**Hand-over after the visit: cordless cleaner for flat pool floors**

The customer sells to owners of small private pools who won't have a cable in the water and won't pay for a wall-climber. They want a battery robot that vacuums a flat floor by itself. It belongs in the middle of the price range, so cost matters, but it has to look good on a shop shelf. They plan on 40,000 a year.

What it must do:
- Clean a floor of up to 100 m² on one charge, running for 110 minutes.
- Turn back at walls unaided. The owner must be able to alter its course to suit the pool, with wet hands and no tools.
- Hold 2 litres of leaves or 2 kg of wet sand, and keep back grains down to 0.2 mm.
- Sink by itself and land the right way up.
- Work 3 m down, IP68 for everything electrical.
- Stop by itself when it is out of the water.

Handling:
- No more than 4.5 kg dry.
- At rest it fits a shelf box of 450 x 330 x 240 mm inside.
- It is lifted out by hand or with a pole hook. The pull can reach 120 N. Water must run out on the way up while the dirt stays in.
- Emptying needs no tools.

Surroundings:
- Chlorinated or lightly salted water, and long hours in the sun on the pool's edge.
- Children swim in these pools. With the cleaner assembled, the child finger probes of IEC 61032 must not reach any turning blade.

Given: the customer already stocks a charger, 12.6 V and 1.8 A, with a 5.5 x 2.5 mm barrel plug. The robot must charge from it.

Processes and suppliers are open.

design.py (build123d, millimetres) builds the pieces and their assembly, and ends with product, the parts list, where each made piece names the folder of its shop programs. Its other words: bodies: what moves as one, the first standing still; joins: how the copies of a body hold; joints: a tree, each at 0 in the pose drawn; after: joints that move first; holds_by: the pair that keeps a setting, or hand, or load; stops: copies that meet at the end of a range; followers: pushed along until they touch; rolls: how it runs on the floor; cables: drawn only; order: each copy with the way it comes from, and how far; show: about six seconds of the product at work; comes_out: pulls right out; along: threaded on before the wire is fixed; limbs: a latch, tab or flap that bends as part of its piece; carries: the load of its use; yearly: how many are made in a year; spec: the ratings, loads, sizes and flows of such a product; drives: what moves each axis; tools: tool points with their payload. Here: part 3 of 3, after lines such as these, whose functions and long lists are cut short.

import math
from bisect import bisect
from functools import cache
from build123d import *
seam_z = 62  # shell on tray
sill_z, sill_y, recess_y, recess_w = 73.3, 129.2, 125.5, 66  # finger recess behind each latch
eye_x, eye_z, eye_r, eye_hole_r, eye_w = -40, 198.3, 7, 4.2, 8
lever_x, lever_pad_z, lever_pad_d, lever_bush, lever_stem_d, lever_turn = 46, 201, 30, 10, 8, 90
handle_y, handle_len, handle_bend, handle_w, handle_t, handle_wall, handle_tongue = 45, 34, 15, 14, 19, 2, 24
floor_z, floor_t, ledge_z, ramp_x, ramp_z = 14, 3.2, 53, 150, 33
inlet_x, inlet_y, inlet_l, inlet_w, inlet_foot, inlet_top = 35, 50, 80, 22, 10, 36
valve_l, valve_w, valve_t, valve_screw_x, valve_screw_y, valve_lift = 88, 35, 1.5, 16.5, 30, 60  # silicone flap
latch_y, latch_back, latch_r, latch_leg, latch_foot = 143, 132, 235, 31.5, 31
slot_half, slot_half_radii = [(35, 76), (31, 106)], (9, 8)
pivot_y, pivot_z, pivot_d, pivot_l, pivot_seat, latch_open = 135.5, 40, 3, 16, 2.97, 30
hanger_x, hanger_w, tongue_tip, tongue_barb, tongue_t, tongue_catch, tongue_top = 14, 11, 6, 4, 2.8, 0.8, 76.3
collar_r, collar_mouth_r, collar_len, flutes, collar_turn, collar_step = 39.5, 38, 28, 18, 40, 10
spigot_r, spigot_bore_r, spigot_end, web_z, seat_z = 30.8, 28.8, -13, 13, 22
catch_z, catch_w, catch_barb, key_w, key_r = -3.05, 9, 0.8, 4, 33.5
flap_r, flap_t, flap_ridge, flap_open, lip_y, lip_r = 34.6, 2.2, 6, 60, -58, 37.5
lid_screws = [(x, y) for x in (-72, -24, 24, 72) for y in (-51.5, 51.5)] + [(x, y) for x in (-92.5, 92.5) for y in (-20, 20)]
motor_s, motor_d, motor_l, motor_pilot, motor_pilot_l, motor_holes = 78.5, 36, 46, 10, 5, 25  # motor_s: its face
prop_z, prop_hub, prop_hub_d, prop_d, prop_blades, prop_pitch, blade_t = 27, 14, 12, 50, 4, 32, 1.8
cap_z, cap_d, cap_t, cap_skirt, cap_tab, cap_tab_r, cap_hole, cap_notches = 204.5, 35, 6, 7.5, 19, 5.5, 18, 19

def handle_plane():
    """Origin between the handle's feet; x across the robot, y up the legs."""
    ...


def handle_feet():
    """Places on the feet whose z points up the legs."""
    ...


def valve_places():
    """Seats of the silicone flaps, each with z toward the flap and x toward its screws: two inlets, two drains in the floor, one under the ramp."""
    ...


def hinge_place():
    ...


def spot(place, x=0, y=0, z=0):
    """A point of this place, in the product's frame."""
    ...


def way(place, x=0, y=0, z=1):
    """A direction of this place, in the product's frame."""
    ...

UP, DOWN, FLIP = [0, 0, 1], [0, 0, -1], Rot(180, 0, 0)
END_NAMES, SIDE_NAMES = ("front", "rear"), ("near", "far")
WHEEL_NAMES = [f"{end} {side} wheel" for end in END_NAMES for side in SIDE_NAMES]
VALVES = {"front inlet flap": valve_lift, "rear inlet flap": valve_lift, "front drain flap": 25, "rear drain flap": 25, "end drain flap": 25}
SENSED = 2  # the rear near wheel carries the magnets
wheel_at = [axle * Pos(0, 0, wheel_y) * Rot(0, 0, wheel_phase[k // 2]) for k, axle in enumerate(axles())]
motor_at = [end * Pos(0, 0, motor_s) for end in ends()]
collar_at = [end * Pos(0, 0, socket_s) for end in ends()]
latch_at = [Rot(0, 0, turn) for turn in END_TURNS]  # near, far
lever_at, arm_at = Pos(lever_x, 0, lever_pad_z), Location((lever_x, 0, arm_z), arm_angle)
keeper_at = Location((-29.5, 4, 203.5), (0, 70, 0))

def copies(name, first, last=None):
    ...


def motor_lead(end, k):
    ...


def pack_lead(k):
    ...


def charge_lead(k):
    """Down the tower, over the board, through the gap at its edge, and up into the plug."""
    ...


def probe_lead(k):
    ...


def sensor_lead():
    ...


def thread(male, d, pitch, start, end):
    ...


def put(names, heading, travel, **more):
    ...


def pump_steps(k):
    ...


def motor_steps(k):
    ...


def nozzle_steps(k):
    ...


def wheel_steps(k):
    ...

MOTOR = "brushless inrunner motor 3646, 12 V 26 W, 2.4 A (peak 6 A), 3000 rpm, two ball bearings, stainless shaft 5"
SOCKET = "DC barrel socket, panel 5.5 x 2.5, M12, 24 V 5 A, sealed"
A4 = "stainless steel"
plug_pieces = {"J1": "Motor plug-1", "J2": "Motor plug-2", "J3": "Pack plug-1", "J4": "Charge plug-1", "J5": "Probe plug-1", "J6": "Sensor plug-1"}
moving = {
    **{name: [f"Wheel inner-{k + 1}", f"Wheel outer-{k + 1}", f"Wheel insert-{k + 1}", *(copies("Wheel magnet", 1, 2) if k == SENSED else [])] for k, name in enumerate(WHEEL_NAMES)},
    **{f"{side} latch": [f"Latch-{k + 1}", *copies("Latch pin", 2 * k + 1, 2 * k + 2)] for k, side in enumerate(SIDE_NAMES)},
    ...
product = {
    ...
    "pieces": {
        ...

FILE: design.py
        # The knurl at the outer end of each hinge pin stands 0.05 proud and cuts its own grooves; it isn't drawn
        "Flap pin": {"bought": "knurled hinge pin 2 x 12", "material": "stainless steel 316", "finish": A4, "grams": 0.3},
        "Latch pin": {"bought": "knurled hinge pin 3 x 16", "material": "stainless steel 316", "finish": A4, "grams": 0.9},
        "Socket gasket": {"bought": "flat gasket 12 x 14.6 x 1", "material": "rubber EPDM", "finish": "black rubber", "grams": 0.07},
        "Lever ring": {"bought": "ORING 8x1.5", "material": "rubber EPDM", "finish": "black rubber"},
        # The magnets are epoxy-coated and potted against the pool's water; the resin isn't drawn
        "Wheel magnet": {"bought": "MAGNET 15x10", "finish": "black"},
        "Switch magnet": {"bought": "MAGNET 10x2", "finish": "black"},
        "Motor case": {"bought": MOTOR, "material": "steel", "finish": "zinc steel", "grams": 165, "threads": [thread(False, 3, 0.5, [x, 0, 0], [x, 0, -6]) for x in (-motor_holes / 2, motor_holes / 2)]},
        "Motor rotor": {"bought": MOTOR, "material": "stainless steel 316", "finish": A4, "grams": 58, "threads": [thread(True, 4, 0.7, [0, 0, prop_z + prop_hub - 0.5], [0, 0, prop_z + prop_hub + 7])]},
        # The rubber rim of each seal is sold 0.2 over its bore; it is drawn at the bore's size
        "Shaft seal": {"bought": "rotary shaft seal 5 x 12 x 4, FKM, stainless spring", "material": "rubber FKM", "finish": "brown rubber", "grams": 0.8},
        "Sealing washer": {"bought": "bonded seal M3, 3.6 x 7.5 x 1, stainless with self-centring EPDM lip", "material": "stainless steel 316", "finish": A4, "grams": 0.2},
        "Test plug seal": {"bought": "bonded seal M5, 5.7 x 10 x 1, stainless with self-centring EPDM lip", "material": "stainless steel 316", "finish": A4, "grams": 0.4},
        "Probe tag": {"bought": "solder tag M3, straight", "material": "brass, tinned", "finish": "tinned", "grams": 0.105},
        "Wheel sensor": {"bought": "linear Hall sensor DRV5055A1, 3.3 V, potted, with lead", "material": "epoxy", "finish": "black plastic", "grams": 0.25},
        "Battery pack": {"bought": "lithium-ion battery pack 3S2P 18650, 11.1 V 5.2 Ah 58 Wh, 10 A, with protection board, fuse and thermistor", "material": "PVC", "finish": "#2a62c0 plastic", "grams": 300},
        "Charging socket": {"bought": SOCKET, "material": "PA6-GF30", "finish": "black plastic", "grams": 2.6, "threads": [thread(True, 12, 1, [0, 0, -14], [0, 0, 0])]},
        "Socket nut": {"bought": "panel nut M12 x 1", "material": "brass", "finish": "nickel", "grams": 2, "threads": [thread(False, 12, 1, [0, 0, 0], [0, 0, 4.3])]},
        **{name: {"bought": f"keyed connector JST {kind}, header and plug", "material": "PA6", "finish": "white plastic", "grams": grams} for name, kind, grams in (
            ("Motor plug", "VH 3-way 10 A", 1.6), ("Pack plug", "VH 3-way 10 A, red", 1.6), ("Charge plug", "XH 2-way 3 A, red", 0.5), ("Probe plug", "XH 2-way 3 A", 0.5), ("Sensor plug", "XH 3-way 3 A", 0.7))},
        "Cord keeper": {"bought": "lanyard cord end 3.6 x 8", "material": "acetal (POM)", "finish": "black plastic", "grams": 0.1},
    },
    "bodies": {"tray": [], **moving},
    "joins": [
        ["Filter mesh-1", "Filter frame-1", "overmould"], ["Filter frame-1", "Tray-1", "rests"],
        *[[f"Drain screen-{n}", "Tray-1", "glue"] for n in (1, 2, 3)],
        *[[f"Axle pin-{n}", "Tray-1", "press"] for n in range(1, 5)],
        *[[f"Wheel outer-{n}", f"Wheel inner-{n}", "weld"] for n in range(1, 5)],
        *[[f"Wheel insert-{n}", f"Wheel outer-{n}", "snap"] for n in range(1, 5)],
        *[[f"Wheel magnet-{n}", f"Wheel inner-{SENSED + 1}", "glue"] for n in (1, 2)], ["Switch magnet-1", "Magnet arm-1", "glue"],
        *[[f"Latch pin-{n}", f"Latch-{(n + 1) // 2}", "press"] for n in range(1, 5)],
        *[[f"Side panel {side}-1", "Shell-1", "glue"] for side in SIDE_NAMES],
        ["Handle half-1", "Handle half-2", "weld"],
        *[[f"Collar-{n}", "Shell-1", "snap"] for n in (1, 2)],
        *[[f"Shaft seal-{n}", "Pod body-1", "press"] for n in range(1, 5)],
        *[[f"Flap pin-{n}", f"Collar-{(n + 1) // 2}", "press"] for n in range(1, 5)],
        *[[f"Pack pad-{n}", "Battery pack-1", "glue"] for n in (1, 2)],
        ["Wheel sensor-1", "Pod body-1", "glue"], ["Light pipe-1", "Pod lid-1", "glue"],
        *[[plug, "Control board-1", "solder"] for plug in plug_pieces.values()],
    ],
    "joints": [
        *[{"name": name, "type": "hinge", "on": "tray", "moves": name, "at": spot(place), "axis": [0, 1, 0]} for name, place in zip(WHEEL_NAMES, wheel_at)],
        *[{"name": f"{side} latch", "type": "hinge", "on": "tray", "moves": f"{side} latch", "at": spot(place, 0, pivot_y, pivot_z), "axis": way(place, -1, 0, 0), "range": [0, latch_open], "holds_by": [f"Latch-{k + 1}", "Shell-1"]}
          for k, (side, place) in enumerate(zip(SIDE_NAMES, latch_at))],
        {"name": "open", "type": "slide", "on": "tray", "moves": "upper", "at": [0, 0, seam_z], "axis": UP, "range": [0, 120], "comes_out": True, "holds_by": "hand", "after": {f"{side} latch": latch_open for side in SIDE_NAMES}},
        *[{"name": f"{end} propeller", "type": "hinge", "on": "upper", "moves": f"{end} propeller", "at": spot(place), "axis": way(place)} for end, place in zip(END_NAMES, motor_at)],
        *[{"name": f"{end} collar", "type": "hinge", "on": "upper", "moves": f"{end} collar", "at": spot(place), "axis": way(place), "range": [-collar_turn, collar_turn], "holds_by": [f"Collar-{k + 1}", "Shell-1"]}
          for k, (end, place) in enumerate(zip(END_NAMES, collar_at))],
        *[{"name": f"{end} flap", "type": "hinge", "on": f"{end} collar", "moves": f"{end} flap", "at": spot(place * hinge_place()), "axis": way(place, 1, 0, 0), "range": [0, flap_open], "holds_by": "load"}
          for end, place in zip(END_NAMES, collar_at)],
        {"name": "switch", "type": "hinge", "on": "upper", "moves": "lever", "at": spot(lever_at), "axis": UP, "range": [0, lever_turn], "holds_by": ["Lever ring-1", "Dome-1"]},
        {"name": "cap", "type": "slide", "on": "upper", "moves": "cap", "at": [0, 0, cap_z], "axis": UP, "range": [0, 14], "comes_out": True, "holds_by": ["Port cap-1", "Pod lid-1"]},
    ],
    "stops": [
        *[{"joint": f"{side} latch", "at": latch_open, "between": [f"Latch-{k + 1}", "Tray-1"]} for k, side in enumerate(SIDE_NAMES)],
        {"joint": "open", "at": 0, "between": ["Shell-1", "Tray-1"]},
        {"joint": "cap", "at": 0, "between": ["Port cap-1", "Pod lid-1"]},
        *[{"joint": f"{end} collar", "at": at, "between": [f"Collar-{k + 1}", "Shell-1"]} for k, end in enumerate(END_NAMES) for at in (-collar_turn, collar_turn)],
        *[{"joint": f"{end} flap", "at": at, "between": [f"Nozzle flap-{k + 1}", f"Collar-{k + 1}"]} for k, end in enumerate(END_NAMES) for at in (0, flap_open)],
        *[{"joint": "switch", "at": at, "between": ["Magnet arm-1", "Dome-1"]} for at in (0, lever_turn)],
    ],
    "limbs": [
        *[{"name": name, "of": f"Valve flap-{k + 1}", "box": [[-30, -50, -1], [inlet_w / 2, 50, 3]], "at": spot(place, inlet_w / 2, 0, valve_t / 2), "axis": way(place, 0, 1, 0), "range": [0, lift]}
          for k, (place, (name, lift)) in enumerate(zip(valve_places(), VALVES.items()))],
        *[{"name": f"{end} detent", "of": f"Collar-{k + 1}", "box": [[-catch_w / 2 - 0.4, 27, -5], [catch_w / 2 + 0.4, 33, web_z - 1]], "at": spot(place, 0, spigot_r - 1, web_z - 1), "axis": way(place, -1, 0, 0), "range": [0, 3.1]}
          for k, (end, place) in enumerate(zip(END_NAMES, collar_at))],
        *[{"name": f"{side} tongue", "of": f"Latch-{k + 1}", "box": [[0.5 - hanger_x, recess_y, sill_z - 1.5], [tongue_tip + 1, latch_back - 0.6, tongue_top + 1]],
           "at": spot(place, 0.5 - hanger_x, sill_y, tongue_top - tongue_t / 2), "axis": way(place, 0, -1, 0), "range": [0, 3]} for k, (side, place) in enumerate(zip(SIDE_NAMES, latch_at))],
    ],
    "followers": [{"joint": f"{end} detent", "between": [f"{end} detent", "Shell-1"], "toward": -1} for end in END_NAMES]
    + [{"joint": f"{side} tongue", "between": [f"{side} tongue", "Shell-1"], "toward": -1} for side in SIDE_NAMES],
    "rolls": {"along": [1, 0, 0], "wheels": [[name, f"Wheel outer-{k + 1}"] for k, name in enumerate(WHEEL_NAMES)]},
    # Direct drive. At 3000 rpm propeller and seals take 0.05 N m; one pump moves 115 l/min and pushes with 3.2 N, for 18 m/min.
    # The blades are right-handed: they throw the water outward when their joint runs backward.
    "drives": [{"joint": f"{end} propeller", "by": [f"Motor case-{k + 1}", f"Motor rotor-{k + 1}"], "rated": 0.06, "peak": 0.15, "speed": 18000, "brake": False} for k, end in enumerate(END_NAMES)],
    "tools": [{"on": "Tray-1", "at": [0, 0, floor_z + floor_t], "payload_kg": 2}],  # a litre of wet sand, which stays below the inlets' lips, or two litres of leaves

    # Rails: PACK 11.1 V (9 to 12.6 V), 2.4 A running, 6 A peak, from the pack through plug J3 and fuse F1 (7 A).
    #        CHARGE 12.6 V 1.8 A, from the socket through J4, fuse F2, diode D1 and switch Q2, which leaves the pack at 12.35 V, 53 Wh.
    #        U1 closes Q2 only between 0 and 45 C and under 13 V.  +3V3, 30 mA, from regulator U2, which the reed or the charger feeds.
    # Front motor: MOSFET bridge 1 (6.7 A), J1, three wires of 0.5 mm2.  Rear motor: bridge 2, J2, the same. Sensorless; no brakes.
    # Wheel sensor: J6, three cores, to an analogue input of U1; it is linear, not a switch: each pass of a magnet gives 0.5 mT, 30 mV.
    # Water probes: J5.  Pack thermistor: J3's middle pin.
    # Switch: the lever's magnet gives reed SW1 6.6 mT when on and 0.6 mT when off. With the reed open, or the charger plugged in, both bridges are off.
    # There is no emergency stop. The leads from the pod are 180 long or more, so that they are plugged in while the lid lies upside down beside it.
    "cables": [
        *[motor_lead(end, k) for end in (-1, 1) for k in (-1, 0, 1)],
        *[pack_lead(k) for k in (-1, 0, 1)],
        *[charge_lead(k) for k in (0, 1)],
        *[probe_lead(k) for k in (0, 1)],
        sensor_lead(),
        # The cap's tether: from the tab through the eye, and a loop that lies on the dome
        {"d": 1, "finish": "black rubber", "through": [["cap", [-cap_hole, 0, cap_z + cap_skirt + cap_t], UP], ["upper", [-24, 12, 217], [-0.6, 0.7, -0.3]], ["upper", [-38, 19, 203], [-0.5, -0.3, -0.8]], ["upper", [eye_x - 1, 3, eye_z], [0, -1, 0]],
                                                       ["upper", [-49, -25, 191], [-0.8, -0.4, -0.4]], ["upper", [-66, -22, 179], [-0.3, 0.9, -0.2]], ["upper", [-57, 1, 186], [0.7, 0.6, 0.4]], ["upper", [-40, 9, 200], [0.8, -0.2, 0.4]], ["upper", spot(keeper_at), way(keeper_at)]]},
        {"d": 1, "finish": "black rubber", "through": [["upper", spot(keeper_at, z=8), way(keeper_at)], ["cap", [-cap_hole, 0, cap_z + cap_skirt], UP]]},
    ],
    "order": [
        {"put": ["Tray-1"]},
        # The axle pins go into the bare tray, with an anvil behind the wall
        *[step for k in range(4) for step in wheel_steps(k)],
        put(copies("Valve flap", 1, 2), UP, 110), put(copies("Flap bar", 1, 2), UP, 110), put(copies("Flap screw", 1, 4), UP, 110),
        put(copies("Drain screen", 1, 3), UP, 110), put(copies("Ballast", 1, 2), UP, 110), put(copies("Ballast screw", 1, 4), UP, 110),
        put(copies("Valve flap", 3, 5), DOWN, 20), put(copies("Flap bar", 3, 5), DOWN, 20), put(copies("Flap screw", 5, 10), DOWN, 30),
        put(copies("Brush", 1, 2), DOWN, 20), put(copies("Brush washer", 1, 6), DOWN, 20), put(copies("Brush screw", 1, 6), DOWN, 30),
        # Mesh and frame leave the mould as one
        {"group": "filter", "steps": [{"put": ["Filter mesh-1"]}, put(["Filter frame-1"], UP, 10)]},
        put(["@filter"], UP, 80),
        {"group": "lid", "steps": [
            {"put": ["Pod lid-1"]}, put(["Socket gasket-1"], UP, 20), put(["Charging socket-1"], UP, 40), put(["Socket nut-1"], DOWN, 70), put(["Light pipe-1"], UP, 40),
            {"group": "board", "steps": [{"put": ["Control board-1"]}, put(list(plug_pieces.values()), DOWN, 10)]},
            put(["@board"], DOWN, 40), put(copies("Board screw", 1, 4), DOWN, 40)]},
        {"group": "pod", "steps": [
            {"put": ["Pod body-1"]},
            put(copies("Sealing washer", 1, 2), DOWN, 10), put(copies("Water probe", 1, 2), DOWN, 15), put(copies("Probe tag", 1, 2), UP, 50), put(copies("Probe nut", 1, 2), UP, 50), put(["Wheel sensor-1"], UP, 50),
            *motor_steps(0), *motor_steps(1),
            put(["Battery pack-1"], UP, 50), put(copies("Pack pad", 1, 2), UP, 15), put(["Pod gasket-1"], UP, 10),
            put(["@lid"], UP, 20), put(copies("Lid screw", 1, len(lid_screws)), DOWN, 15), put(["Test plug seal-1"], UP, 10), put(["Test plug-1"], UP, 15),
            *pump_steps(0), *pump_steps(1)]},
        {"group": "handle", "steps": [{"put": ["Handle half-2"]}, put(copies("Handle nut", 1, 2), way(handle_plane().location), 15), put(["Handle half-1"], way(handle_plane().location), 15)]},
        {"group": "arm", "steps": [{"put": ["Magnet arm-1"]}, put(["Switch magnet-1"], DOWN, 10)]},
        {"group": "dome", "steps": [
            {"put": ["Dome-1"]}, put(["@handle"], way(handle_feet()[0]), 10), put(copies("Handle washer", 1, 2), way(handle_feet()[0], z=-1), 35), put(copies("Handle screw", 1, 2), way(handle_feet()[0], z=-1), 35),
            put(["Switch lever-1"], UP, 30), put(["Lever ring-1"], DOWN, 45), put(["@arm"], DOWN, 45), put(["Lever screw-1"], DOWN, 45)]},
        {"group": "top", "steps": [
            {"put": ["Shell-1"]}, put(["Side panel near-1"], [0, -1, 0], 40), put(["Side panel far-1"], [0, 1, 0], 40),
            put(["@dome"], UP, 40), put(copies("Dome screw", 1, 4), DOWN, 110), put(["@pod"], DOWN, 160), put(copies("Pod screw", 1, 4), DOWN, 100),
            *nozzle_steps(0), *nozzle_steps(1), put(["Port cap-1"], UP, 15), put(["Cord keeper-1"], [0, 1, 0], 30)]},
        put(["@top"], UP, 80),
        *[{"put": [f"Latch-{k + 1}"], "path": [[0, 0, 1.5], [0, sign * 25, 0]]} for k, sign in enumerate((-1, 1))],
        put(["Latch pin-1", "Latch pin-4"], [1, 0, 0], pivot_l + 2), put(["Latch pin-2", "Latch pin-3"], [-1, 0, 0], pivot_l + 2),
    ],
    "show": [
        {"move": {"switch": lever_turn, "front collar": 20}, "seconds": 0.7},
        {"move": {"rear flap": flap_open, "rear propeller": -360, "front inlet flap": 45, "rear inlet flap": 45}, "seconds": 0.4},
        {"move": {"rear propeller": -2880, "roll": -260}, "seconds": 1.6, "steady": True},
        {"move": {"rear flap": 0, "front flap": flap_open, "front propeller": -360}, "seconds": 0.5},
        {"move": {"front propeller": -2880, "roll": 0}, "seconds": 1.6, "steady": True},
        {"move": {"front flap": 0, "front inlet flap": 0, "rear inlet flap": 0, "switch": 0}, "seconds": 0.5},
        {"move": {"near latch": latch_open, "far latch": latch_open}, "seconds": 0.5},
        {"move": {"open": 110}, "seconds": 1},
    ],
    "carries": [{"on": ["Tray-1"], "newtons": 50}],  # water and debris, as it is lifted out
    # IP 68, to 3 m, holds for the pod; shell and tray are flooded.
    "spec": {"grams": 4000, "volts": 11.1, "watts": 26, "ip": 68, "run_hours": 1.83, "size": [394, 298, 218],
             "loads": [{"on": "Handle half-1", "newtons": 120, "way": way(handle_feet()[0]), "at": spot(handle_plane().location, 0, handle_len)},
                       {"on": "Latch-1", "newtons": 60, "way": [0, -1, 0], "at": [0, -latch_back, slot_half[1][1] + 1]},
                       {"joint": "switch", "newtons": 30}, {"joint": "front collar", "newton_metres": 2}],
             "flows": [{"of": "water", "bar": 0.05, "in": spot(valve_places()[0], z=inlet_foot - inlet_top + 2), "out": spot(place, 0, 10, seat_z - 2), "bore": 6,
                        "open": {f"{end} flap": flap_open, "front inlet flap": valve_lift, "rear inlet flap": valve_lift}} for end, place in zip(END_NAMES, collar_at)]},
}
